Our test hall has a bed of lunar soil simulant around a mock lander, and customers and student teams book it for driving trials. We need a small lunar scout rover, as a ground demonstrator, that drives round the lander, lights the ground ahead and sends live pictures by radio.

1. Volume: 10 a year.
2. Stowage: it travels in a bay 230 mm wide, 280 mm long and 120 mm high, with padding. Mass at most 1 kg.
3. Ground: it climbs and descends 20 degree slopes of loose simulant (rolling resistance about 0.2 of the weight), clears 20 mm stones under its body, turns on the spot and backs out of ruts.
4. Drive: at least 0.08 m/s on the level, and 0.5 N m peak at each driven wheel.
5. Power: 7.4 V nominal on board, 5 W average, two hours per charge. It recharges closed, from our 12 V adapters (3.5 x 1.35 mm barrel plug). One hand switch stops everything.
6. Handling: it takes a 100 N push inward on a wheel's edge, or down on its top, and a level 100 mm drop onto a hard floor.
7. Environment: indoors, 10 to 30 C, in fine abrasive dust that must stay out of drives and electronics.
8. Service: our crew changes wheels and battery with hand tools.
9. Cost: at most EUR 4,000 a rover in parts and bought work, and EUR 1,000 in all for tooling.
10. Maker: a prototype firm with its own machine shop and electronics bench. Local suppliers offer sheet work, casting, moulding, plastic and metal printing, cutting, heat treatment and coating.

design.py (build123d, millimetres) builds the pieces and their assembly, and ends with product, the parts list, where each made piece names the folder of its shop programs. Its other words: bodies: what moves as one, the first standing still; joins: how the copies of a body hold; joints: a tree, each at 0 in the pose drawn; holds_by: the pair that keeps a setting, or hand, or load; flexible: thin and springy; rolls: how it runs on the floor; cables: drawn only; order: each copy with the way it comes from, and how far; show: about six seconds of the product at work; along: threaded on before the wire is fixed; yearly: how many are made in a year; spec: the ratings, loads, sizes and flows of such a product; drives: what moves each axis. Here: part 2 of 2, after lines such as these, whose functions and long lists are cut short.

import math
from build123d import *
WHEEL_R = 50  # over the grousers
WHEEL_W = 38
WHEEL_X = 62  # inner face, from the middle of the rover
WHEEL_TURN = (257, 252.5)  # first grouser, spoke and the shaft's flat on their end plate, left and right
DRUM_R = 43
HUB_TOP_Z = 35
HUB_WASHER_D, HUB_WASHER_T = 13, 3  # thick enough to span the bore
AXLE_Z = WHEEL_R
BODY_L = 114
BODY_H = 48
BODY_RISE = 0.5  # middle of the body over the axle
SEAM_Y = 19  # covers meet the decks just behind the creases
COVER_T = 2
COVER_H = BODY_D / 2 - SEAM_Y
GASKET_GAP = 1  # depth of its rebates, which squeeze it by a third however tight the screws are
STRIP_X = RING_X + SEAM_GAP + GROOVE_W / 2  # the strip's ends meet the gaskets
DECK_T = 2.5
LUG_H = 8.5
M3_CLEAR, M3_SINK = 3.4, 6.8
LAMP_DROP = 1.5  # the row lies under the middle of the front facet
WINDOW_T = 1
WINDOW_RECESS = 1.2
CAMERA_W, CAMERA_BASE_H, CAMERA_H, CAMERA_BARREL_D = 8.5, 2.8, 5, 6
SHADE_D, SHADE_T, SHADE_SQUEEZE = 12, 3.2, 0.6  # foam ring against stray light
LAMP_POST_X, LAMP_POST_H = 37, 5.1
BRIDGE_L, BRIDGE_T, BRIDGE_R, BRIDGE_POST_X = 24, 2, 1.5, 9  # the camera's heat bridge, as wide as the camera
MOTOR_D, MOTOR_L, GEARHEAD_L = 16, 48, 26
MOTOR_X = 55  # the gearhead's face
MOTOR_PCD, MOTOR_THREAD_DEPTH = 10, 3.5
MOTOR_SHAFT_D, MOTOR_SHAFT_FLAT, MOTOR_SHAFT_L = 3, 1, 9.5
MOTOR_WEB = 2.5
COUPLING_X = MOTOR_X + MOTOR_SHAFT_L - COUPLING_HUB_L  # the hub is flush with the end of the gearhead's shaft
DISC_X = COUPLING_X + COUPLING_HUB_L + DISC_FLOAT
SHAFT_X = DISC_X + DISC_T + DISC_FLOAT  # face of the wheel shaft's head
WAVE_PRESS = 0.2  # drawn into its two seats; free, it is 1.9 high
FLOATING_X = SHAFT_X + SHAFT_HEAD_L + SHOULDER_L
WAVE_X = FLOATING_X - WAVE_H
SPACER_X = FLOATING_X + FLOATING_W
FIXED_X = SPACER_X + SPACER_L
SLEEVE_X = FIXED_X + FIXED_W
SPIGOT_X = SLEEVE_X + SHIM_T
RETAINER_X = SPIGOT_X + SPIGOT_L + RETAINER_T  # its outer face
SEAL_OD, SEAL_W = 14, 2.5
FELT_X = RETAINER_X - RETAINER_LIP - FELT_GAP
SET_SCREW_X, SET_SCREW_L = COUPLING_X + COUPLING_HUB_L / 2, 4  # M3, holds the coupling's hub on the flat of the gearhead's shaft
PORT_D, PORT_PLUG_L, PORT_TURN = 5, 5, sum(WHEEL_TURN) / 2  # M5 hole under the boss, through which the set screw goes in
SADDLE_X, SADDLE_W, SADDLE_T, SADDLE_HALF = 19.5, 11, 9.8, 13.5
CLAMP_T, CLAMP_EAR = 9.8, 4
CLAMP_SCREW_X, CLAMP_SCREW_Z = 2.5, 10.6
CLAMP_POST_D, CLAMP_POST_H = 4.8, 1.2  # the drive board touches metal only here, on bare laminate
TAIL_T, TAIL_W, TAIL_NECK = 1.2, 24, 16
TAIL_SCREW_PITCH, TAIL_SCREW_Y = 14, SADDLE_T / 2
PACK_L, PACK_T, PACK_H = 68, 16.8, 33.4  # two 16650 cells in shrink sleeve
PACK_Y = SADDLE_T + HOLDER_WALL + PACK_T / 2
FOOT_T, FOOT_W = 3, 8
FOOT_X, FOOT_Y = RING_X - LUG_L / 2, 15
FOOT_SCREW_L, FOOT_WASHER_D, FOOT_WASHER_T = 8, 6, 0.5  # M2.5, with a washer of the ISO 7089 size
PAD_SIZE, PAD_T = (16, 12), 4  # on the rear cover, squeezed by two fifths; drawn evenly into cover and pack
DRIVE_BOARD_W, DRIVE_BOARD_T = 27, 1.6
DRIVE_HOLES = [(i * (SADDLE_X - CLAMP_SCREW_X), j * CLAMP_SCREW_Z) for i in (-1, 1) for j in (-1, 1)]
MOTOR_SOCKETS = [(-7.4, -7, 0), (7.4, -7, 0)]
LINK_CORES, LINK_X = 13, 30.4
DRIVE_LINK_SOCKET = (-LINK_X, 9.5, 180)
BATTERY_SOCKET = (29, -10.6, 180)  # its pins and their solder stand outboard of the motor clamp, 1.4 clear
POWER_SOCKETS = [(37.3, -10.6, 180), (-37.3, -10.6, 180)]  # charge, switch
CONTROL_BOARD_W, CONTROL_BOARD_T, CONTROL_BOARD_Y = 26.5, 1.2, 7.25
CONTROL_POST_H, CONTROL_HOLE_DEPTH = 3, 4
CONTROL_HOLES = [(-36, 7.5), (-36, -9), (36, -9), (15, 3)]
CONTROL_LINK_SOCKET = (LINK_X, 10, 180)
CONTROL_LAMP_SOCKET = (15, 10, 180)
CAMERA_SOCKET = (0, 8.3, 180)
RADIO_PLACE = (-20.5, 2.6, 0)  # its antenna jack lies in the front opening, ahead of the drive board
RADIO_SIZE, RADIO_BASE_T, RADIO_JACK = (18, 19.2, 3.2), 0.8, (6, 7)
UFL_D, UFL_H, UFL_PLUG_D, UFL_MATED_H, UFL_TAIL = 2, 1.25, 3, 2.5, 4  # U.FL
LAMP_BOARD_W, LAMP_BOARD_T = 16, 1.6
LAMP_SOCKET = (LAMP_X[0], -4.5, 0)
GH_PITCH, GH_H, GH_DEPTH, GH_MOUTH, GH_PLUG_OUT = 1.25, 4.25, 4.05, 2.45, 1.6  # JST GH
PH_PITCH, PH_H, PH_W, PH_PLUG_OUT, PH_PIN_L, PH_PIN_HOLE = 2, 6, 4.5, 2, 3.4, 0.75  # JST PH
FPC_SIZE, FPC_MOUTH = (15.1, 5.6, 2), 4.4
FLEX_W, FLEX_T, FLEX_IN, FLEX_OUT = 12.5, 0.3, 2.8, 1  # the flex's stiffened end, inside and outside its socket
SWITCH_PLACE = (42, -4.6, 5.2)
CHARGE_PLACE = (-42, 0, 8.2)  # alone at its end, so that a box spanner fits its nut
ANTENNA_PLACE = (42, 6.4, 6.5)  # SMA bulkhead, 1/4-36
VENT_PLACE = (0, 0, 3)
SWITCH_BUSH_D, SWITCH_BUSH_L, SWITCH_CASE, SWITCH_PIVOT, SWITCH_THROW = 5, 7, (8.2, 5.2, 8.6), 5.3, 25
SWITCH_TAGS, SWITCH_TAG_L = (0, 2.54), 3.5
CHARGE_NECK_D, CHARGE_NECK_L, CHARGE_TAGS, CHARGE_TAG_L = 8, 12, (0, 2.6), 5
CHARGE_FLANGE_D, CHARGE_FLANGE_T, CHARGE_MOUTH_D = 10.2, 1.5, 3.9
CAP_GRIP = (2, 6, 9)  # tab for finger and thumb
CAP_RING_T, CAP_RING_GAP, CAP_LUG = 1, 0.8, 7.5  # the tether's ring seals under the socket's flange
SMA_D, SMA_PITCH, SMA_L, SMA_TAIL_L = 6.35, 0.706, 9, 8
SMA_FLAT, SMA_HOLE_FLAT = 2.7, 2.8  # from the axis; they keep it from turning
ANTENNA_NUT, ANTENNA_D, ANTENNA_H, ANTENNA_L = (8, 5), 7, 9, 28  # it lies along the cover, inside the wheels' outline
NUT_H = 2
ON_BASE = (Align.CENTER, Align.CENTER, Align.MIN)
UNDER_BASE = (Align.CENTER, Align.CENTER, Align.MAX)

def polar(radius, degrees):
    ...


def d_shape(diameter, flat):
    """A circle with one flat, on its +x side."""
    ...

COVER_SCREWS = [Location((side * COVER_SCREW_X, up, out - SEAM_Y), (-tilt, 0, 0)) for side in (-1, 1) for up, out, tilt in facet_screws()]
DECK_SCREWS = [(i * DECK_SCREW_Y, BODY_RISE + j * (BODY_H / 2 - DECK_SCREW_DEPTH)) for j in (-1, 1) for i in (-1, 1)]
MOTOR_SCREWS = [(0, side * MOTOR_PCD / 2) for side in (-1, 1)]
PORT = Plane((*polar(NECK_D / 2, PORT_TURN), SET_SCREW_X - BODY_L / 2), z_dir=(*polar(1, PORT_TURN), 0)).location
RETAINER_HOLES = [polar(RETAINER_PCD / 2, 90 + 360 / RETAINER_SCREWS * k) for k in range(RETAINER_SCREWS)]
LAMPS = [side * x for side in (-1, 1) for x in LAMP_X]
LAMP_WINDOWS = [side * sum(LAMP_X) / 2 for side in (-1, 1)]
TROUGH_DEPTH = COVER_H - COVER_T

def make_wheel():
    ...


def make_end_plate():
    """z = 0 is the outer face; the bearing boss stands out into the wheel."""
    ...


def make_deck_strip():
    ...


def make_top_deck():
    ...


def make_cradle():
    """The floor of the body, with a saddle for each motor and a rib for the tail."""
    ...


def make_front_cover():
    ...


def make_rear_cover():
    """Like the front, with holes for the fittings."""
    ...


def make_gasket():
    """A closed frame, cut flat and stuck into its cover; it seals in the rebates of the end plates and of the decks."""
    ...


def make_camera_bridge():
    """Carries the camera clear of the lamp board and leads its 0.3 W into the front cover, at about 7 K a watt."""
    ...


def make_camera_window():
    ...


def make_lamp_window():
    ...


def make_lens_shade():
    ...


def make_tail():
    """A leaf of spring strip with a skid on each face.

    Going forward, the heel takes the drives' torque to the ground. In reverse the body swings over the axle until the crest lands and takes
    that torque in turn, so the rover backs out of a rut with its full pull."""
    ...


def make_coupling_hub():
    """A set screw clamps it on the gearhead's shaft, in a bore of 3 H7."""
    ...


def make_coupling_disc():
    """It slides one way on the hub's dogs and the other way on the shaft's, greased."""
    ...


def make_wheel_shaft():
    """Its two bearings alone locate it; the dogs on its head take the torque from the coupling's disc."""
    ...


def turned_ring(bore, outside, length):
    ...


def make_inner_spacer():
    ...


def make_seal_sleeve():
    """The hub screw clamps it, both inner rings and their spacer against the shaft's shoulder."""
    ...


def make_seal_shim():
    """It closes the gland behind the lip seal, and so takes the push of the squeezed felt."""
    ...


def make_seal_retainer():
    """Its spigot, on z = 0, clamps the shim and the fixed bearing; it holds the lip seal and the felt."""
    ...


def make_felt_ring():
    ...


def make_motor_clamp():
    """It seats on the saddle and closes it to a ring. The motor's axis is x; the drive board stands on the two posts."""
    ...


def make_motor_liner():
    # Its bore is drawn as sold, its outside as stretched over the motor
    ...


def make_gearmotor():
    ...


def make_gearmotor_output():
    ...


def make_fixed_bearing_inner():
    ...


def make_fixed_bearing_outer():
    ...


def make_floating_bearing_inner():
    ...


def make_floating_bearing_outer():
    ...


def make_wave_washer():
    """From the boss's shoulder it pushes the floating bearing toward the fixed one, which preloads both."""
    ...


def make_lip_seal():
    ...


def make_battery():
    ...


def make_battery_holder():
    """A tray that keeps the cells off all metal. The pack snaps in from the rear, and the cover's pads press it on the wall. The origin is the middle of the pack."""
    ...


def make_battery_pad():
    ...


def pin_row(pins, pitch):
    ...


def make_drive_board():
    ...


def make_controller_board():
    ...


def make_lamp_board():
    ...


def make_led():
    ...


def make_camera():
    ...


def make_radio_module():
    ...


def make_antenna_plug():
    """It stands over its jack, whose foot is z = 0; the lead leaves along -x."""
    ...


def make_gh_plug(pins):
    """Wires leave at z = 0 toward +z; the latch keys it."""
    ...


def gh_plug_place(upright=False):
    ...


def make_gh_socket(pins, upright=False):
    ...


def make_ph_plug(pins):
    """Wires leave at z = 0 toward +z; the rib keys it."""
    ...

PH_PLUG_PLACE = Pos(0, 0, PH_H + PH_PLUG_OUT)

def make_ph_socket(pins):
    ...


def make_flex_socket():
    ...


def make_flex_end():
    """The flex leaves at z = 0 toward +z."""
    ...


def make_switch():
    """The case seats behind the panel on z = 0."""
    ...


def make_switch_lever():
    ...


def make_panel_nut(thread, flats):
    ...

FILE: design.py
def make_charge_socket():
    """For a 3.5 x 1.35 barrel plug; the flange seats on the tether's ring at z = 0."""
    with BuildPart() as socket:
        Cylinder(CHARGE_NECK_D / 2, CHARGE_NECK_L, align=UNDER_BASE)
        Cylinder(CHARGE_FLANGE_D / 2, CHARGE_FLANGE_T, align=ON_BASE)
        chamfer(socket.edges().group_by(Axis.Z)[-1], 0.5)
        with Locations((0, 0, CHARGE_FLANGE_T)):
            Hole(CHARGE_MOUTH_D / 2, 9)
        with Locations((0, 0, -7.5)):
            Cylinder(0.65, 8, align=ON_BASE)
        with Locations(*[(x, 0, -CHARGE_NECK_L) for x in CHARGE_TAGS]):
            Box(0.3, 1.6, CHARGE_TAG_L, align=UNDER_BASE)
    return socket.part


def make_dust_cap():
    """Its plug is 0.2 larger than the mouth of the charge socket."""
    with BuildPart() as cap:
        Cylinder(CHARGE_MOUTH_D / 2 + 0.1, 4, align=UNDER_BASE)
        Hole(0.9, 4)
        Cylinder(CHARGE_FLANGE_D / 2, CHARGE_FLANGE_T, align=ON_BASE)
        fillet(cap.edges().group_by(Axis.Z)[-1], 0.8)
        Box(*CAP_GRIP, align=ON_BASE)
        with Locations((0, 0, CAP_GRIP[2])):  # bead
            Cylinder(0.8 * CAP_GRIP[0], CAP_GRIP[1], rotation=(90, 0, 0))
    return cap.part


def make_dust_cap_ring():
    """The far end of the cap's tether."""
    with BuildPart() as eye:
        with BuildSketch():
            Circle(CHARGE_FLANGE_D / 2 + 0.5)
            Rectangle(3, CAP_LUG, align=(Align.CENTER, Align.MAX))
            Circle(CHARGE_NECK_D / 2, mode=Mode.SUBTRACT)
        extrude(amount=CAP_RING_T)
    return eye.part


def make_antenna_socket():
    """The hexagon seats behind the panel on z = 0."""
    with BuildPart() as socket:
        with BuildSketch():
            RegularPolygon(4, 6, major_radius=False)
        extrude(amount=-NUT_H)
        extrude(d_shape(SMA_D, SMA_FLAT), SMA_L)
        Cylinder(1.5, SMA_TAIL_L, align=UNDER_BASE)
    return socket.part


def make_antenna():
    with BuildPart() as antenna:
        with Locations(Plane((ANTENNA_D / 2 + 1, 0, ANTENNA_H), z_dir=(-1, 0, 0))):
            Cylinder(ANTENNA_D / 2, ANTENNA_L, align=ON_BASE)
        fillet(antenna.edges().filter_by(GeomType.CIRCLE), 1.5)
        Cylinder(ANTENNA_D / 2 - 1, ANTENNA_H, align=ON_BASE)
        with BuildSketch():  # coupling nut, which turns on the elbow
            RegularPolygon(ANTENNA_NUT[0] / 2, 6, major_radius=False)
        extrude(amount=ANTENNA_NUT[1])
        Hole(SMA_D / 2, SMA_L - COVER_T - NUT_H - 1)
    return antenna.part


def make_vent():
    with BuildPart() as vent:
        Cylinder(4, 0.3, align=UNDER_BASE)
    return vent.part


# ---- Screws

def make_screw(kind, d, length):
    """ISO 4762 cap, ISO 7380 button or ISO 10642 countersunk socket screw; the shank points to -z."""
    head_d, head_h = {"cap": (1.5 * d + (0.8 if d < 2.5 else 0.75 if d < 3 else 1), d), "button": (1.9 * d, 0.55 * d), "sunk": (2.24 * d, 0.62 * d)}[kind]
    key = {2: 1.5, 2.5: 2, 3: 2.5}[d] if kind == "cap" else {2: 1.3, 2.5: 1.5, 3: 2}[d]
    top = 0 if kind == "sunk" else head_h
    with BuildPart() as screw:
        Cylinder(d / 2, length, align=UNDER_BASE)
        chamfer(screw.edges().sort_by(Axis.Z)[0], 0.1 * d)
        if kind == "sunk":
            Cone(d / 2, head_d / 2, head_h, align=UNDER_BASE)
        else:
            Cylinder(head_d / 2, head_h, align=ON_BASE)
            fillet(screw.edges().sort_by(Axis.Z)[-1], 0.1 * d if kind == "cap" else 0.45 * d)
        with BuildSketch(Plane.XY.offset(top)):
            RegularPolygon(key / 2, 6, major_radius=False)
        extrude(amount=-0.6 * head_h, mode=Mode.SUBTRACT)
    return screw.part


def make_holder_screw():
    """Its captive washer, on z = 0, spreads the load on the holder's plastic foot."""
    with BuildPart() as screw:
        Cylinder(FOOT_WASHER_D / 2, FOOT_WASHER_T, align=ON_BASE)
        with Locations((0, 0, FOOT_WASHER_T)):
            add(make_screw("cap", 2.5, FOOT_SCREW_L))
    return screw.part


def make_set_screw(d, length):
    """ISO 4026, flat point; z = 0 is its top."""
    with BuildPart() as screw:
        Cylinder(d / 2, length, align=UNDER_BASE)
        chamfer(screw.edges().sort_by(Axis.Z)[0], 0.12 * d)
        with BuildSketch():
            RegularPolygon(d / 4, 6, major_radius=False)
        extrude(amount=-0.4 * length, mode=Mode.SUBTRACT)
    return screw.part


def make_hub_washer():
    with BuildPart() as washer:
        add(turned_ring(M3_CLEAR, HUB_WASHER_D, HUB_WASHER_T))
        with Locations((0, 0, HUB_WASHER_T)):
            CounterSinkHole(M3_CLEAR / 2, M3_SINK / 2, HUB_WASHER_T, 90)
    return washer.part


# ---- Where the groups lie

AXLE = Pos(0, 0, AXLE_Z)
BODY = Pos(0, 0, AXLE_Z + BODY_RISE)
ABOUT = Rot(0, 0, 180)
FLIP = Rot(0, 180, 0)
SIDES = [AXLE * ABOUT * Plane.YZ.location, AXLE * Plane.YZ.location]  # left, right; z runs outward along the axle
TURNED = [side * Rot(0, 0, turn) for side, turn in zip(SIDES, WHEEL_TURN)]
SET_SCREWS = [side * Pos(MOTOR_SHAFT_FLAT + SET_SCREW_L, 0, SET_SCREW_X) * Rot(0, 90, 0) for side in TURNED]
PORTS = [side * Pos(0, 0, BODY_L / 2) * PORT for side in SIDES]
CRADLE = BODY * Pos(0, 0, -BODY_H / 2)
DECK = BODY * Pos(0, 0, BODY_H / 2) * Rot(180, 0, 0)
FRONT = BODY * Plane.XZ.offset(SEAM_Y).location
REAR = ABOUT * FRONT
CLAMPS = [AXLE * Plane.XZ.location * turn * Pos(SADDLE_X, 0, 0) for turn in (ABOUT, Location())]
PACK = BODY * Pos(0, PACK_Y, 0)
LAMP_ROW = FRONT * Pos(0, -LAMP_DROP, TROUGH_DEPTH)
CAMERA = LAMP_ROW * Pos(0, 0, -LAMP_POST_H)
BRIDGE = CAMERA * Pos(0, 0, -BRIDGE_T)
LAMP_BOARD = CAMERA * Pos(0, 0, -LAMP_BOARD_T)
DRIVE_BOARD = AXLE * Plane.XZ.offset(CLAMP_T + CLAMP_POST_H).location
CONTROL_BOARD = DECK * Pos(0, CONTROL_BOARD_Y, DECK_T + CONTROL_POST_H)


def on_board(board, place, z):
    """A part on the top of a board so thick, or on its underside if z is 0."""
    x, y, turn = place
    return board * Pos(x, y, z) * (Location() if z else FLIP) * Rot(0, 0, turn)


def on_rear(place, z):
    return REAR * Pos(*place[:2], z)


MOTOR_PORTS = [on_board(DRIVE_BOARD, place, DRIVE_BOARD_T) for place in MOTOR_SOCKETS]
POWER_PORTS = [on_board(DRIVE_BOARD, place, DRIVE_BOARD_T) for place in POWER_SOCKETS]
BATTERY_PORT = on_board(DRIVE_BOARD, BATTERY_SOCKET, DRIVE_BOARD_T)
LINK_PORTS = [on_board(DRIVE_BOARD, DRIVE_LINK_SOCKET, DRIVE_BOARD_T), on_board(CONTROL_BOARD, CONTROL_LINK_SOCKET, CONTROL_BOARD_T)]
LAMP_PORTS = [on_board(CONTROL_BOARD, CONTROL_LAMP_SOCKET, CONTROL_BOARD_T), on_board(LAMP_BOARD, LAMP_SOCKET, 0)]
CAMERA_PORT = on_board(CONTROL_BOARD, CAMERA_SOCKET, CONTROL_BOARD_T)
RADIO = on_board(CONTROL_BOARD, RADIO_PLACE, CONTROL_BOARD_T)
MOTOR_PLUGS = [port * gh_plug_place() for port in MOTOR_PORTS]
LINK_PLUGS = [LINK_PORTS[0] * gh_plug_place(upright=True), LINK_PORTS[1] * gh_plug_place()]
LAMP_PLUGS = [port * gh_plug_place() for port in LAMP_PORTS]
ANTENNA_PLUG = RADIO * Pos(*RADIO_JACK, RADIO_BASE_T)
FLEX_END = CAMERA_PORT * Pos(0, -FPC_MOUTH - FLEX_OUT, FPC_SIZE[2] / 2) * Rot(90, 0, 0)
SWITCH = on_rear(SWITCH_PLACE, TROUGH_DEPTH)
LEVER = SWITCH * Pos(0, 0, SWITCH_PIVOT) * Rot(0, SWITCH_THROW / 2, 0)
CHARGE = on_rear(CHARGE_PLACE, COVER_H + CAP_RING_GAP)
CAP = CHARGE * Pos(0, 0, CHARGE_FLANGE_T)
CAP_RING = CHARGE * Pos(0, 0, -(CAP_RING_T + CAP_RING_GAP) / 2)
SMA = on_rear(ANTENNA_PLACE, TROUGH_DEPTH)

if __name__ == "__main__":
    wheel, end_plate, shaft, retainer, clamp = make_wheel(), make_end_plate(), make_wheel_shaft(), make_seal_retainer(), make_motor_clamp()
    motor, output, coupling_hub, coupling_disc = make_gearmotor(), make_gearmotor_output(), make_coupling_hub(), make_coupling_disc()
    fixed_inner, fixed_outer = make_fixed_bearing_inner(), make_fixed_bearing_outer()
    floating_inner, floating_outer = make_floating_bearing_inner(), make_floating_bearing_outer()
    wave, seal, felt, washer, gasket, pad = make_wave_washer(), make_lip_seal(), make_felt_ring(), make_hub_washer(), make_gasket(), make_battery_pad()
    lamp_window, led, liner, strip = make_lamp_window(), make_led(), make_motor_liner(), make_deck_strip()
    cover_screw, retainer_screw, deck_screw = make_screw("sunk", 2, 6), make_screw("sunk", 2, 8), make_screw("sunk", 2.5, 12)
    short_screw, small_screw, clamp_screw = make_screw("cap", 2, 4), make_screw("cap", 2, 5), make_screw("cap", 2, 8)
    holder_screw, hub_screw, tail_screw = make_holder_screw(), make_screw("sunk", 3, 10), make_screw("button", 3, 6)
    set_screw, port_plug = make_set_screw(3, SET_SCREW_L), make_set_screw(PORT_D, PORT_PLUG_L)
    motor_socket, motor_plug, lamp_socket, lamp_plug = make_gh_socket(8), make_gh_plug(8), make_gh_socket(3), make_gh_plug(3)
    link_plug, power_socket, power_plug = make_gh_plug(LINK_CORES), make_ph_socket(2), make_ph_plug(2)
    inner_spacer, sleeve, shim = make_inner_spacer(), make_seal_sleeve(), make_seal_shim()
    assembly = Compound(children=[
        CRADLE * make_cradle(),  # Cradle-1
        DECK * make_top_deck(),  # Top deck-1
        FRONT * make_front_cover(),  # Front cover-1
        REAR * make_rear_cover(),  # Rear cover-1
        *[cover * gasket for cover in (FRONT * ABOUT, REAR)],  # Gasket
        *[deck * Pos(k * STRIP_X, 0, DECK_T - GASKET_GAP) * strip for deck in (CRADLE, DECK) for k in (-1, 1)],  # Deck strip
        *[cover * place * cover_screw for cover in (FRONT, REAR) for place in COVER_SCREWS],  # Cover screw
        *[side * Pos(0, 0, BODY_L / 2) * end_plate for side in SIDES],  # End plate
        *[side * Pos(x, y, BODY_L / 2) * deck_screw for side in SIDES for x, y in DECK_SCREWS],  # Deck screw
        *[side * Pos(0, 0, MOTOR_X) * motor for side in SIDES],  # Gearmotor
        *[side * Pos(0, 0, MOTOR_X) * output for side in TURNED],  # Gearmotor output
        *[side * Pos(0, 0, SADDLE_X - SADDLE_W / 2) * liner for side in SIDES],  # Motor liner
        *[side * Pos(x, y, MOTOR_X + MOTOR_WEB) * small_screw for side in SIDES for x, y in MOTOR_SCREWS],  # Motor screw
        *[side * Pos(0, 0, COUPLING_X) * coupling_hub for side in TURNED],  # Coupling hub
        *[side * Pos(0, 0, DISC_X) * coupling_disc for side in TURNED],  # Coupling disc
        *[side * Pos(0, 0, WAVE_X - WAVE_PRESS / 2) * wave for side in SIDES],  # Wave washer
        *[side * Pos(0, 0, SPACER_X) * inner_spacer for side in TURNED],  # Inner spacer
        *[side * Pos(0, 0, SLEEVE_X) * sleeve for side in TURNED],  # Seal sleeve
        *[side * Pos(0, 0, FLOATING_X) * floating_outer for side in SIDES],  # Floating bearing outer ring
        *[side * Pos(0, 0, FLOATING_X) * floating_inner for side in TURNED],  # Floating bearing inner ring
        *[side * Pos(0, 0, FIXED_X) * fixed_outer for side in SIDES],  # Fixed bearing outer ring
        *[side * Pos(0, 0, FIXED_X) * fixed_inner for side in TURNED],  # Fixed bearing inner ring
        *[side * Pos(0, 0, SHAFT_X) * shaft for side in TURNED],  # Wheel shaft
        *[place * set_screw for place in SET_SCREWS],  # Set screw
        *[place * port_plug for place in PORTS],  # Port plug
        *[side * Pos(0, 0, SLEEVE_X) * shim for side in SIDES],  # Seal shim
        *[side * Pos(0, 0, SPIGOT_X) * retainer for side in SIDES],  # Seal retainer
        *[side * Pos(0, 0, FELT_X - SEAL_W) * seal for side in SIDES],  # Lip seal
        *[side * Pos(0, 0, FELT_X) * felt for side in SIDES],  # Felt ring
        *[side * Pos(x, y, RETAINER_X) * retainer_screw for side in SIDES for x, y in RETAINER_HOLES],  # Retainer screw
        *[side * Pos(0, 0, WHEEL_X) * wheel for side in TURNED],  # Wheel
        *[side * Pos(0, 0, WHEEL_X + HUB_TOP_Z) * washer for side in TURNED],  # Hub washer
        *[side * Pos(0, 0, WHEEL_X + HUB_TOP_Z + HUB_WASHER_T) * hub_screw for side in TURNED],  # Hub screw
        *[place * clamp for place in CLAMPS],  # Motor clamp
        *[place * Pos(CLAMP_SCREW_X, k * CLAMP_SCREW_Z, CLAMP_EAR) * clamp_screw for place in CLAMPS for k in (-1, 1)],  # Clamp screw
        Location() * make_tail(),  # Tail-1
        *[CRADLE * Pos(k * TAIL_SCREW_PITCH / 2, TAIL_SCREW_Y, -TAIL_T) * FLIP * tail_screw for k in (-1, 1)],  # Tail screw
        PACK * make_battery(),  # Battery-1
        PACK * make_battery_holder(),  # Battery holder-1
        *[REAR * Pos(k * SADDLE_X, 0, (TROUGH_DEPTH + PACK_Y + PACK_T / 2 - SEAM_Y - PAD_T) / 2) * pad for k in (-1, 1)],  # Battery pad
        *[CRADLE * Pos(k * FOOT_X, FOOT_Y, LUG_H + FOOT_T) * holder_screw for k in (-1, 1)],  # Holder screw
        DRIVE_BOARD * make_drive_board(),  # Drive board-1
        *[DRIVE_BOARD * Pos(x, y, DRIVE_BOARD_T) * small_screw for x, y in DRIVE_HOLES],  # Board screw
        *[port * motor_socket for port in MOTOR_PORTS],  # Motor socket
        *[place * motor_plug for place in MOTOR_PLUGS],  # Motor plug
        *[port * power_socket for port in POWER_PORTS],  # Power socket
        *[port * PH_PLUG_PLACE * power_plug for port in POWER_PORTS],  # Power plug
        BATTERY_PORT * make_ph_socket(3),  # Battery socket-1
        BATTERY_PORT * PH_PLUG_PLACE * make_ph_plug(3),  # Battery plug-1
        LINK_PORTS[0] * make_gh_socket(LINK_CORES, upright=True),  # Upright link socket-1
        CONTROL_BOARD * make_controller_board(),  # Controller board-1
        *[CONTROL_BOARD * Pos(x, y, CONTROL_BOARD_T) * short_screw for x, y in CONTROL_HOLES],  # Controller screw
        RADIO * make_radio_module(),  # Processor module-1
        CAMERA_PORT * make_flex_socket(),  # Flex socket-1
        FLEX_END * make_flex_end(),  # Flex end-1
        ANTENNA_PLUG * make_antenna_plug(),  # Antenna plug-1
        LINK_PORTS[1] * make_gh_socket(LINK_CORES),  # Link socket-1
        *[place * link_plug for place in LINK_PLUGS],  # Link plug
        *[port * lamp_socket for port in LAMP_PORTS],  # Lamp socket
        *[place * lamp_plug for place in LAMP_PLUGS],  # Lamp plug
        LAMP_BOARD * make_lamp_board(),  # Lamp board-1
        *[LAMP_BOARD * Pos(k * LAMP_POST_X, 0, 0) * FLIP * small_screw for k in (-1, 1)],  # Board screw
        *[LAMP_BOARD * Pos(x, 0, LAMP_BOARD_T) * led for x in LAMPS],  # LED
        BRIDGE * make_camera_bridge(),  # Camera bridge-1
        *[BRIDGE * Pos(k * BRIDGE_POST_X, 0, 0) * FLIP * small_screw for k in (-1, 1)],  # Bridge screw
        CAMERA * make_camera(),  # Camera-1
        CAMERA * Pos(0, 0, CAMERA_BASE_H - SHADE_SQUEEZE) * make_lens_shade(),  # Lens shade-1
        LAMP_ROW * Pos(0, 0, WINDOW_RECESS - WINDOW_T) * make_camera_window(),  # Camera window-1
        *[LAMP_ROW * Pos(x, 0, WINDOW_RECESS - WINDOW_T) * lamp_window for x in LAMP_WINDOWS],  # Lamp window
        SWITCH * make_switch(),  # Main switch-1
        LEVER * make_switch_lever(),  # Switch lever-1
        SWITCH * Pos(0, 0, COVER_T) * make_panel_nut(SWITCH_BUSH_D, 7),  # Switch nut-1
        CHARGE * make_charge_socket(),  # Charge socket-1
        on_rear(CHARGE_PLACE, TROUGH_DEPTH - NUT_H) * make_panel_nut(CHARGE_NECK_D, 10),  # Charge socket nut-1
        CAP * make_dust_cap(),  # Dust cap-1
        CAP_RING * make_dust_cap_ring(),  # Dust cap ring-1
        SMA * make_antenna_socket(),  # Antenna socket-1
        SMA * Pos(0, 0, COVER_T) * make_panel_nut(SMA_D, 8),  # Antenna nut-1
        SMA * Pos(0, 0, COVER_T + NUT_H + 1) * make_antenna(),  # Antenna-1
        on_rear(VENT_PLACE, TROUGH_DEPTH) * make_vent(),  # Vent-1
    ])


# ---- Leads

def leaves(place, x=0, z=0):
    """A lead that starts at a terminal and runs along its z."""
    return ["body", list((place * Pos(x, 0, z)).position), list(place.z_axis.direction)]


def enters(place, x=0, z=0):
    """A lead that ends at a terminal, against its z."""
    return ["body", list((place * Pos(x, 0, z)).position), list(-place.z_axis.direction)]


def half_turn(start, way, end):
    """Points on a half circle that leaves start along way and comes back to end."""
    middle, half = (start + end) / 2, (end - start) / 2
    bulge = way * half.length
    return [["body", list(middle - half * c + bulge * s), list((half * s + bulge * c).normalized())] for c, s in (polar(1, a) for a in (45, 90, 135))]


def lead(d, colour, *through):
    return {"d": d, "finish": colour + " plastic", "through": list(through)}


def laid(d, colour, start, way, end):
    """A lead that leaves and enters its terminals square, and bends by three diameters round the corners of a way, which are measured from the middle of the axle."""
    radius = 3 * d
    first, last = (Vector(at) + Vector(heading) * side * (radius + 0.2) for side, (_, at, heading) in ((1, start), (-1, end)))
    points = [Vector(start[1]), first, *[Vector(x, y, AXLE_Z + z) for x, y, z in way], last, Vector(end[1])]
    bends = []
    for a, b, c in zip(points, points[1:], points[2:]):
        before, after = (b - a).normalized(), (c - b).normalized()
        setback = radius * math.tan(math.radians(before.get_angle(after)) / 2)
        bends += [["body", list(b - before * setback), list(before)], ["body", list(b + after * setback), list(after)]]
    return lead(d, colour, start, *bends, end)


def rear_way(side, k):
    """Of core k from a fitting of the rear cover: a loop in the end plate's pocket, over the motor, and down past the end of the boards."""
    return [(side * (x + 1.1 * k), y, z) for x, y, z in ((51, 12, -4), (51, 20, 3), (51, 14, 13), (51, -14, 13), (44.5, -24, 7), (44.5, -24, -10.6 - 1.2 * k))]


def battery_way(k):
    return [(x, y, z + 1.2 * k) for x, y, z in ((44, 10, 12), (44, -18, 12))] + [(45.5 + 1.2 * k, -25.3, 7), (45.5 + 1.2 * k, -25.3, -11.2 - 1.2 * k), (37, -25.3, -11.2 - 1.2 * k)]


def link_way(k, x):
    """Of core k, which ends at x: along the top of the drive board, behind the camera's flex."""
    y, z = -15.4 - 0.85 * (k % 2), 7.6 + 0.85 * (k // 2)
    return [(-18.8, y - 5.3, z), (-9, y, z), (10, y, z), (19, y - 5.5, z), (x, -23.9, 10)]


def lamp_way(k):
    """A loop behind the lamp board."""
    return [(CONTROL_LAMP_SOCKET[0] + k, -23.9, 11.5), *[(x, -19 + 0.9 * k, z) for x, z in ((16, 4.5), (46, 4.5), (46, -2), (24, -2), (24, -12.2))]]


# Every plug is mated through the front opening. The leads of pack and rear cover come forward over the motors, 85 to 105 long; the link's cores are 60 to 90;
# the lamp lead (95) and the camera's flex (75) let the front cover stand 50 off. Shrink sleeve relieves each soldered tag.
COAX_WAY = [(-30, -17, 13.5), (-42, -17, 13), (-47, -15, 3), (-52.5, -7, 10.5), (-52.5, 7, 10.5), (-44, 10, 10)]
FLEX_WAY = [(0, y, z) for y, z in ((-25.6, 8), (-22.2, 8), (-22.2, -15.75), (-19, -15.75), (-19, 12), (-22.5, 15))]
TETHER_WAY = [(-CHARGE_PLACE[0], y, -16.5) for y in (33, 41)]
CHARGE_PLUG, SWITCH_PLUG = (port * PH_PLUG_PLACE for port in POWER_PORTS)
BATTERY_PLUG = BATTERY_PORT * PH_PLUG_PLACE
BATTERY_OUTLET = PACK * Pos(PACK_L / 2, 0, (PACK_H - PACK_T) / 2) * Rot(0, 90, 0)
MOTOR_LEAD_X, MOTOR_LEAD_Y = MOTOR_X - MOTOR_L + 2, 1.5
MOTOR_OUTLETS = [AXLE * Pos(side * MOTOR_LEAD_X, -MOTOR_LEAD_Y, 0) * FLIP for side in (-1, 1)]
MOTOR_LEAD_DROP = AXLE_Z - MOTOR_PLUGS[0].position.Z
FLEX_START = CAMERA * Pos(0, CAMERA_W / 2, 0.5) * Rot(-90, 0, 0)
COAX_START = ANTENNA_PLUG * Pos(-UFL_TAIL, 0, UFL_MATED_H - UFL_H / 2) * Rot(0, -90, 0)
TETHER_ENDS = [place * Rot(90, 0, 0) for place in (CAP_RING * Pos(0, -CAP_LUG, CAP_RING_T - 0.2), CAP * Pos(0, -CAP_GRIP[1] / 2, CAP_GRIP[2] - 2))]

# Supply rails
#   VBAT  7.4 V (6 to 8.4), 1.5 A at most: pack with protection and thermistor > battery lead > 2 A fuse on the drive board
#   VM    the same, behind the main switch, which cuts both drives and the converter: switch lead, 3 A contacts, 2 A plug
#   +5V   0.7 A: step-down converter on the drive board > Hall sensors, link, lamp lead
#   +3V3  0.45 A: regulator on the controller > processor, inertial unit, and the camera's +2V8 (0.05 A) and +1V5 (0.1 A)
#   Charge: 12 V adapter (10 to 20 V, 1 A) > charge socket > charge lead > diode > charger on the drive board > fuse > pack. The charger gives
#         1 A, then 8.4 V at the pack, for three hours at most, and only while the pack's thermistor reads 0 to 50 C, with the main switch on or off
# Loads
#   Left and right motor, 0.2 A rated and 0.45 A peak, each with three Hall sensors: an inverter on the drive board, eight-core lead, 1 A plug
#         An inverter whose wheel jams shuts its bridge, pulls the lock flag low, and tries again after 5 s, timed by its own capacitor
#   Speed, direction, Hall counts, lock flag, battery volts, current and the drive board's temperature: thirteen-core link between drive board and controller
#   Four LEDs, 45 to 65 mA each: current sinks on the lamp board, three-wire lead from the controller
#   Camera: its own flex to the controller. Antenna: coaxial lead from the processor module
LEADS = [
    *[lead(1.8, "black", leaves(outlet, 0, math.sqrt(MOTOR_D**2 / 4 - MOTOR_LEAD_Y**2)), leaves(outlet, 0, MOTOR_LEAD_DROP),
           *half_turn((outlet * Pos(0, 0, MOTOR_LEAD_DROP)).position, outlet.z_axis.direction, plug.position), enters(plug))
      for outlet, plug in zip(MOTOR_OUTLETS, MOTOR_PLUGS)],
    *[laid(1.1, colour, leaves(BATTERY_OUTLET, -1.2 * k), battery_way(k), enters(BATTERY_PLUG, k * PH_PITCH))
      for k, colour in zip((-1, 0, 1), ("red", "white", "black"))],
    *[laid(1, colour, leaves(CHARGE * FLIP, -tag, CHARGE_NECK_L + CHARGE_TAG_L), rear_way(1, k), enters(CHARGE_PLUG, x))
      for k, (tag, x, colour) in enumerate(zip(CHARGE_TAGS, pin_row(2, PH_PITCH), ("red", "black")))],
    *[laid(1, "red", leaves(SWITCH * FLIP, -tag, SWITCH_CASE[2] + SWITCH_TAG_L), rear_way(-1, k), enters(SWITCH_PLUG, x))
      for k, (tag, x) in enumerate(zip(SWITCH_TAGS, pin_row(2, PH_PITCH)))],
    *[laid(0.8, "grey", leaves(LINK_PLUGS[0], x), link_way(k, CONTROL_LINK_SOCKET[0] + x), enters(LINK_PLUGS[1], -x)) for k, x in enumerate(pin_row(LINK_CORES, GH_PITCH))],
    *[laid(0.8, colour, leaves(LAMP_PLUGS[0], k * GH_PITCH), lamp_way(-k), enters(LAMP_PLUGS[1], -k * GH_PITCH))
      for k, colour in zip((-1, 0, 1), ("red", "white", "black"))],
    laid(FLEX_T, "brown", leaves(FLEX_START), FLEX_WAY, enters(FLEX_END)),  # a flat flex, drawn by its thickness
    laid(1.13, "black", leaves(COAX_START), COAX_WAY, enters(SMA * FLIP, 0, SMA_TAIL_L)),
    {**laid(1, "black", leaves(TETHER_ENDS[0]), TETHER_WAY, enters(TETHER_ENDS[1])), "finish": "black rubber"},  # the dust cap's tether
]


def copies(name, *numbers):
    return [f"{name}-{n}" for n in numbers]


def several(name, first, last):
    return copies(name, *range(first, last + 1))


def put(names, way, travel):
    return {"put": [names] if isinstance(names, str) else names, "from": list(way), "travel": travel}

def wheel_body(n):
    return [f"{name}-{n}" for name in ("Wheel", "Wheel shaft", "Floating bearing inner ring", "Inner spacer", "Fixed bearing inner ring", "Seal sleeve", "Hub washer", "Hub screw",
                                       "Coupling disc", "Coupling hub", "Set screw", "Gearmotor output")]


def drive_steps(n):
    """Builds drive unit n aside, then screws it to the cradle."""
    out, back = (2 * n - 3, 0, 0), (3 - 2 * n, 0, 0)
    return [
        {"group": f"spindle {n}", "steps": [
            {"put": [f"Wheel shaft-{n}"]},
            put([f"Floating bearing inner ring-{n}", f"Floating bearing outer ring-{n}"], out, 32),
            put(f"Inner spacer-{n}", out, 28),
            put([f"Fixed bearing inner ring-{n}", f"Fixed bearing outer ring-{n}"], out, 22),
            put(f"Seal sleeve-{n}", out, 16)]},
        {"group": f"seals {n}", "steps": [{"put": [f"Seal retainer-{n}"]}, put(f"Felt ring-{n}", back, 8), put(f"Lip seal-{n}", back, 8)]},
        {"group": f"drive {n}", "steps": [
            {"put": [f"End plate-{n}"]},
            put([f"Gearmotor-{n}", f"Gearmotor output-{n}"], back, 22),
            put(several("Motor screw", 2 * n - 1, 2 * n), out, 35),
            put(f"Motor liner-{n}", back, 20),
            put(f"Coupling hub-{n}", out, 30),
            put(f"Set screw-{n}", SET_SCREWS[n - 1].z_axis.direction, 14),
            put(f"Port plug-{n}", PORTS[n - 1].z_axis.direction, 8),
            put(f"Coupling disc-{n}", out, 25),
            put(f"Wave washer-{n}", out, 22),
            put(f"@spindle {n}", out, 30),  # turned until its dogs drop into the disc
            put(f"Seal shim-{n}", out, 16),
            put(f"@seals {n}", out, 16),
            put(several("Retainer screw", 3 * n - 2, 3 * n), out, 12)]},
        put(f"@drive {n}", FORE, 55),
        put(several("Deck screw", 4 * n - 3, 4 * n - 2), out, 18)]


def cover_screw_steps(first, y):
    """The twelve screws of a cover, facet by facet."""
    return [put(copies("Cover screw", *[first + k + end for k in pair for end in (0, 6)]), (0, y, z), 10) for pair, z in (((0, 1), 0), ((2, 3), -1), ((4, 5), 1))]


def thread(male, d, pitch, start, end, at=(0, 0)):
    return {"male": male, "d": d, "pitch": pitch, "from": [*at, start], "to": [*at, end]}


def plug_pair(name, grams):
    return {"bought": name, "material": "PA6", "finish": "ivory plastic", "grams": grams}


LEFT, RIGHT, FORE, AFT, UP, DOWN = (-1, 0, 0), (1, 0, 0), (0, -1, 0), (0, 1, 0), (0, 0, 1), (0, 0, -1)
HAND = 100  # newtons
ALLOY = "aluminium 6061-T6"
GEARMOTOR = "brushless planetary gear motor 16 mm, 6 V, 3 W, 256:1, 20 rpm, 0.2 N m, with Hall sensors as encoder"
TOGGLE = "sealed sub-miniature toggle switch with M5 bush and panel O-ring, 3 A 28 V DC"
BARREL = "sealed two-pole charge socket for a 3.5 x 1.35 barrel plug, M8 neck, 20 V 2 A"
BULKHEAD = "sealed SMA bulkhead socket with panel O-ring and U.FL lead"  # this O-ring and the switch's lie undrawn in their units' faces

product = {
    "name": "Two-wheeled lunar scout rover",
    "yearly": 10,
    "pieces": {
        "Wheel": {"folder": "wheel", "material": "aluminium 7075-T6", "finish": "aluminium"},
        "End plate": {"folder": "end_plate", "material": ALLOY, "finish": "aluminium"},
        "Cradle": {"folder": "cradle", "material": ALLOY, "finish": "aluminium"},
        "Top deck": {"folder": "top_deck", "material": ALLOY, "finish": "aluminium"},
        "Front cover": {"folder": "front_cover", "material": ALLOY, "finish": "polished aluminium"},
        "Rear cover": {"folder": "rear_cover", "material": ALLOY, "finish": "polished aluminium"},
        "Gasket": {"folder": "gasket", "material": "foam", "finish": "grey foam"},  # self-adhesive silicone sponge
        "Deck strip": {"folder": "deck_strip", "material": "foam", "finish": "grey foam"},  # self-adhesive silicone sponge
        "Wheel shaft": {"folder": "wheel_shaft", "material": "stainless steel 420", "finish": "stainless steel"},
        "Inner spacer": {"folder": "inner_spacer", "material": "stainless steel 303", "finish": "stainless steel"},
        "Coupling hub": {"folder": "coupling_hub", "material": "stainless steel 303", "finish": "stainless steel"},
        "Coupling disc": {"folder": "coupling_disc", "material": "phosphor bronze", "finish": "bronze"},
        "Seal sleeve": {"folder": "seal_sleeve", "material": "stainless steel 420", "finish": "stainless steel"},
        "Hub washer": {"folder": "hub_washer", "material": ALLOY, "finish": "aluminium"},
        "Seal retainer": {"folder": "seal_retainer", "material": ALLOY, "finish": "aluminium"},
        "Felt ring": {"folder": "felt_ring", "material": "felt", "finish": "white felt"},
        "Motor clamp": {"folder": "motor_clamp", "material": ALLOY, "finish": "aluminium"},
        "Tail": {"folder": "tail", "material": "stainless spring steel 301", "finish": "stainless steel"},
        "Battery holder": {"folder": "battery_holder", "material": "PA12", "finish": "black plastic"},
        "Battery pad": {"folder": "battery_pad", "material": "foam", "finish": "black foam"},
        "Lens shade": {"folder": "lens_shade", "material": "foam", "finish": "black foam"},
        "Camera bridge": {"folder": "camera_bridge", "material": "aluminium 5052-H32", "finish": "aluminium"},
        "Camera window": {"folder": "camera_window", "material": "PC", "finish": "clear"},
        "Lamp window": {"folder": "lamp_window", "material": "PC", "finish": "clear"},
        "Drive board": {"folder": "drive_board", "material": "FR4", "finish": "green"},
        "Controller board": {"folder": "controller_board", "material": "FR4", "finish": "green"},
        "Lamp board": {"folder": "lamp_board", "material": "FR4", "finish": "green"},
        "Gearmotor": {"bought": GEARMOTOR, "material": "steel", "finish": "steel", "grams": 44,
                      "threads": [thread(False, 2, 0.4, 0, -MOTOR_THREAD_DEPTH, at) for at in MOTOR_SCREWS]},
        "Gearmotor output": {"bought": GEARMOTOR, "material": "steel", "finish": "steel", "grams": 0.9},
        "Fixed bearing inner ring": {"bought": "BEARING 698"},
        "Fixed bearing outer ring": {"bought": "BEARING 698"},
        "Floating bearing inner ring": {"bought": "BEARING 688"},
        "Floating bearing outer ring": {"bought": "BEARING 688"},
        "Wave washer": {"bought": "wave spring washer for a 16 mm bearing seat, 15.6 x 12.8 x 0.2, 20 N", "material": "spring steel", "finish": "bright steel", "grams": 0.1, "flexible": True},
        "Lip seal": {"bought": "spring-energised PTFE rotary shaft seal 10 x 14 x 2.5", "material": "PTFE", "finish": "white plastic", "grams": 0.3,
                     "flexible": True},  # its lip is 0.65 thick
        "Seal shim": {"bought": "shim ring 13 x 19 x 0.5, stainless steel, DIN 988", "material": "stainless steel 304", "finish": "stainless steel", "grams": 0.6},
        "Motor liner": {"bought": "thermal silicone sleeving for 16 mm, wall 0.5, cut to 11", "material": "silicone", "finish": "grey rubber", "grams": 0.5},
        "Battery": {"bought": "lithium-ion battery pack 2 x 16650, 7.4 V, 2.5 Ah, with protection and balancing board and thermistor", "material": "lithium-ion cells", "finish": "blue plastic", "grams": 86},
        "Processor module": {"bought": "ESP32-S3-WROOM-1U processor and radio module, 3.3 V, 1 W", "material": "FR4", "finish": "nickel", "grams": 2.5},
        "Camera": {"bought": "camera module OV5640, 5 Mpixel, 100 degree lens, 2.8 V, on a 24-way flex of 75 mm", "material": "PC", "finish": "black plastic", "grams": 0.6},
        "LED": {"bought": "straw-hat LED 4.8 mm, warm white, 3.1 V, 100 mA, 120 degrees", "material": "epoxy", "finish": "#fff1d6 plastic", "grams": 0.2},
        "Motor socket": plug_pair("JST GH 8-way connector, side entry, 1 A", 0.3),
        "Motor plug": plug_pair("JST GH 8-way connector, side entry, 1 A", 0.2),
        "Link socket": plug_pair("JST GH 13-way connector, 1 A", 0.4),
        "Upright link socket": plug_pair("JST GH 13-way connector, 1 A", 0.4),
        "Link plug": plug_pair("JST GH 13-way connector, 1 A", 0.3),
        "Lamp socket": plug_pair("JST GH 3-way connector, side entry, 1 A", 0.2),
        "Lamp plug": plug_pair("JST GH 3-way connector, side entry, 1 A", 0.1),
        "Power socket": plug_pair("JST PH 2-way connector, 2 A", 0.2),
        "Power plug": plug_pair("JST PH 2-way connector, 2 A", 0.1),
        "Battery socket": plug_pair("JST PH 3-way connector, 2 A", 0.3),
        "Battery plug": plug_pair("JST PH 3-way connector, 2 A", 0.2),
        "Flex socket": plug_pair("FH12 24-way flex connector, 0.5 pitch, with flip-lock clamp", 0.3),
        "Flex end": {"bought": "stiffened end of the camera's 24-way flex", "material": "PET", "finish": "brown plastic", "grams": 0.02},
        "Antenna plug": {"bought": "U.FL plug on the end of the bulkhead's lead", "material": "brass", "finish": "gold", "grams": 0.06},
        "Main switch": {"bought": TOGGLE, "material": "brass", "finish": "nickel", "grams": 1.8, "threads": [thread(True, SWITCH_BUSH_D, 0.5, 0, SWITCH_BUSH_L)]},
        "Switch lever": {"bought": TOGGLE, "material": "brass", "finish": "chrome", "grams": 0.4},
        "Switch nut": {"bought": "panel nut M5 x 0.5", "material": "brass", "finish": "nickel", "grams": 0.4, "threads": [thread(False, SWITCH_BUSH_D, 0.5, 0, NUT_H)]},
        "Charge socket": {"bought": BARREL, "material": "PA6-GF30", "finish": "black plastic", "grams": 1, "threads": [thread(True, CHARGE_NECK_D, 0.75, -CHARGE_NECK_L, 0)]},
        "Charge socket nut": {"bought": "panel nut M8 x 0.75", "material": "brass", "finish": "nickel", "grams": 0.6, "threads": [thread(False, CHARGE_NECK_D, 0.75, 0, NUT_H)]},
        "Dust cap": {"bought": "silicone dust cap with pull tab and tether, for a 3.5 x 1.35 socket", "material": "silicone", "finish": "black rubber", "grams": 0.3},
        "Dust cap ring": {"bought": "8 mm sealing ring on the end of the dust cap's tether", "material": "silicone", "finish": "black rubber", "grams": 0.06},
        "Antenna socket": {"bought": BULKHEAD, "material": "brass", "finish": "gold", "grams": 3, "threads": [thread(True, SMA_D, SMA_PITCH, 0, SMA_L)]},
        "Antenna nut": {"bought": "SMA panel nut 1/4-36", "material": "brass", "finish": "gold", "grams": 0.4, "threads": [thread(False, SMA_D, SMA_PITCH, 0, NUT_H)]},
        "Antenna": {"bought": "right-angle stub antenna 2.4 GHz, SMA", "material": "TPU", "finish": "black plastic", "grams": 4,
                    "threads": [thread(False, SMA_D, SMA_PITCH, 0, SMA_L - COVER_T - NUT_H - 1)]},
        "Vent": {"bought": "self-adhesive polyester vent membrane, 8 mm", "material": "PET", "finish": "white plastic", "grams": 0.02},
        "Cover screw": {"bought": "ISO10642 M2x6", "finish": "stainless steel"},
        "Retainer screw": {"bought": "ISO10642 M2x8", "finish": "stainless steel"},
        "Deck screw": {"bought": "ISO10642 M2.5x12", "finish": "stainless steel"},
        "Motor screw": {"bought": "ISO4762 M2x5", "finish": "stainless steel"},
        "Board screw": {"bought": "ISO4762 M2x5", "finish": "stainless steel"},
        "Bridge screw": {"bought": "ISO4762 M2x5", "finish": "stainless steel"},
        "Controller screw": {"bought": "ISO4762 M2x4", "finish": "stainless steel"},
        "Clamp screw": {"bought": "ISO4762 M2x8", "finish": "stainless steel"},
        "Holder screw": {"bought": "socket cap screw M2.5 x 8 with captive washer 6 x 0.5", "material": "stainless steel 304", "finish": "stainless steel", "grams": 0.65,
                         "threads": [thread(True, 2.5, 0.45, 0, FOOT_WASHER_T - FOOT_SCREW_L)]},
        "Hub screw": {"bought": "ISO10642 M3x10", "finish": "stainless steel"},
        "Set screw": {"bought": "ISO4026 M3x4", "finish": "blackened steel"},
        "Port plug": {"bought": "ISO4026 M5x5", "finish": "stainless steel"},
        "Tail screw": {"bought": "ISO7380 M3x6", "finish": "stainless steel"},
    },
    "bodies": {"body": ["Cradle-1"], "left wheel": wheel_body(1), "right wheel": wheel_body(2), "switch lever": ["Switch lever-1"]},
    "joins": [
        *[[f"{kind} bearing inner ring-{n}", f"Wheel shaft-{n}", "press"] for kind in ("Floating", "Fixed") for n in (1, 2)],  # a light k5 fit; the hub screw clamps them too
        *[[f"Lip seal-{n}", f"Seal retainer-{n}", "press"] for n in (1, 2)],
        *[[name, "Front cover-1", "glue"] for name in ("Camera window-1", "Lamp window-1", "Lamp window-2")],
        *[[f"Deck strip-{k}", "Cradle-1" if k < 3 else "Top deck-1", "glue"] for k in range(1, 5)],
        *[[name, "Rear cover-1", "glue"] for name in several("Battery pad", 1, 2) + ["Vent-1"]],
        ["Gasket-1", "Front cover-1", "glue"],
        ["Gasket-2", "Rear cover-1", "glue"],
        ["Battery-1", "Battery holder-1", "snap"],
        ["Dust cap-1", "Charge socket-1", "press"],
        ["Antenna plug-1", "Processor module-1", "press"],
        ["Flex end-1", "Flex socket-1", "clamp"],
        *[[f"Port plug-{n}", f"End plate-{n}", "glue"] for n in (1, 2)],  # flush with the neck, set in thread sealant
        ["Camera-1", "Camera bridge-1", "glue"],  # heat-conducting adhesive tape, 0.1 thick and undrawn
        *[[name, "Lamp board-1", "solder"] for name in several("LED", 1, 4) + ["Lamp socket-2"]],
        *[[name, "Drive board-1", "solder"] for name in several("Motor socket", 1, 2) + several("Power socket", 1, 2) + ["Battery socket-1", "Upright link socket-1"]],
        *[[name, "Controller board-1", "solder"] for name in ("Processor module-1", "Flex socket-1", "Link socket-1", "Lamp socket-1")],
    ],
    "joints": [
        {"name": "left wheel", "type": "hinge", "on": "body", "moves": "left wheel", "at": [-SPACER_X, 0, AXLE_Z], "axis": [1, 0, 0]},
        {"name": "right wheel", "type": "hinge", "on": "body", "moves": "right wheel", "at": [SPACER_X, 0, AXLE_Z], "axis": [1, 0, 0]},
        {"name": "main switch", "type": "hinge", "on": "body", "moves": "switch lever", "at": list(LEVER.position),
         "axis": list(SWITCH.y_axis.direction), "range": [-SWITCH_THROW, 0], "holds_by": ["Switch lever-1", "Main switch-1"]},
    ],
    "drives": [{"joint": f"{side} wheel", "by": [f"Gearmotor-{n}", f"Gearmotor output-{n}"], "rated": 0.2, "peak": 0.5, "speed": 120, "brake": False}
               for n, side in ((1, "left"), (2, "right"))],
    "rolls": {"along": [0, -1, 0], "wheels": [["left wheel", "Wheel-1"], ["right wheel", "Wheel-2"]]},
    "cables": LEADS,
    # Every screw is set with medium thread locker, which also seals under the heads of the deck screws. M2 screws take 0.2 N m, M2.5 0.4 and M3 0.7.
    # The two holder screws bear on plastic and take 0.15 N m.
    "order": [
        {"put": ["Cradle-1"]},
        put(several("Deck strip", 1, 2), UP, 10),
        *drive_steps(1),
        *drive_steps(2),
        put(several("Motor clamp", 1, 2), FORE, 35),
        put(several("Clamp screw", 1, 4), FORE, 35),
        {"group": "drive board", "steps": [
            {"put": ["Drive board-1"]},
            put(several("Motor socket", 1, 2) + several("Power socket", 1, 2) + ["Battery socket-1", "Upright link socket-1"], FORE, 8)]},
        put("@drive board", FORE, 35),
        put(several("Board screw", 1, 4), FORE, 30),
        {"put": several("Motor plug", 1, 2), "path": [[0, 0, -3.5], [0, -25, 0]]},
        put("Battery holder-1", AFT, 30),
        put(several("Holder screw", 1, 2), UP, 45),
        {"group": "deck", "steps": [
            {"put": ["Controller board-1"]},
            put(["Processor module-1", "Flex socket-1", "Link socket-1", "Lamp socket-1"], DOWN, 8),
            put("Top deck-1", UP, 12),
            put(several("Deck strip", 3, 4), DOWN, 10),
            put(several("Controller screw", 1, 4), DOWN, 10)]},
        put("@deck", UP, 15),
        put(several("Deck screw", 3, 4), LEFT, 18),
        put(several("Deck screw", 7, 8), RIGHT, 18),
        put("Battery-1", AFT, 25),  # its lead goes forward over the right motor, and stays unplugged
        {"group": "rear", "steps": [  # switch and socket are soldered to their leads here, on the bench
            {"put": ["Rear cover-1"]},
            {"put": ["Main switch-1", "Switch lever-1"], "path": [[0, -SWITCH_BUSH_L - 0.5, 0], list(-20 * LEVER.z_axis.direction)]},
            {"put": ["Switch nut-1"], "path": [[0, SWITCH_BUSH_L - COVER_T + 0.2, 0], list(15 * LEVER.z_axis.direction)]},
            put(["Antenna socket-1", "Vent-1"] + several("Battery pad", 1, 2), FORE, 22),
            put(["Antenna nut-1", "Dust cap ring-1"], AFT, 10),
            put("Charge socket-1", AFT, 22),
            put("Charge socket nut-1", FORE, 20),
            put("Gasket-2", FORE, 22)]},
        put("@rear", AFT, 22),  # its three leads go forward over the motors
        *cover_screw_steps(13, 1),
        put(["Antenna-1", "Dust cap-1"], AFT, 10),
        {"put": ["Antenna plug-1"], "path": [[0, 0, -5], [0, -20, 0]]},
        put(several("Power plug", 1, 2) + several("Link plug", 1, 2), FORE, 22),
        {"group": "lamps", "steps": [
            {"put": ["Lamp board-1"]},
            put(several("LED", 1, 4), FORE, 8),
            put("Lamp socket-2", AFT, 8),
            put("Lamp plug-2", DOWN, 8)]},
        {"group": "camera", "steps": [{"put": ["Camera bridge-1"]}, put("Camera-1", FORE, 8), put("Lens shade-1", FORE, 8)]},
        {"group": "front", "steps": [
            {"put": ["Front cover-1"]},
            put(["Camera window-1", "Lamp window-1", "Lamp window-2"], AFT, 15),
            put("Gasket-1", AFT, 16),
            put("@lamps", AFT, 15),
            put(several("Board screw", 5, 6), AFT, 12),
            put("@camera", AFT, 15),
            put(several("Bridge screw", 1, 2), AFT, 12)]},
        put(["Lamp plug-1", "Flex end-1"], FORE, 15),  # while the front cover lies before the body
        put("Battery plug-1", FORE, 15),  # last of all plugs, with the main switch off
        put("@front", FORE, 16),
        *cover_screw_steps(1, -1),
        *[put(f"{name}-{n}", way, 32) for n, way in ((1, LEFT), (2, RIGHT)) for name in ("Wheel", "Hub washer", "Hub screw")],
        put("Tail-1", DOWN, 30),
        put(several("Tail screw", 1, 2), DOWN, 10),
    ],
    "show": [
        {"light": True, "seconds": 0.5},
        {"move": {"roll": 260}, "seconds": 2.5},
        {"move": {"left wheel": 120, "right wheel": -120}, "seconds": 1.5},
        {"move": {"left wheel": 0, "right wheel": 0}, "seconds": 1.5},
    ],
    "spec": {"size": [2 * (WHEEL_X + WHEEL_W), None, 2 * WHEEL_R], "grams": 730,
             "volts": 7.4, "watts": 5, "run_hours": 2, "loads": [{"joint": f"{side} wheel", "newton_metres": 0.5} for side in ("left", "right")] + [
                 {"on": "Wheel-2", "newtons": HAND, "way": list(LEFT), "at": [WHEEL_X + WHEEL_W, 0, AXLE_Z + DRUM_R - 1]},
                 {"on": "Top deck-1", "newtons": HAND, "way": list(DOWN), "at": [0, 0, AXLE_Z + BODY_RISE + BODY_H / 2]}]},
}
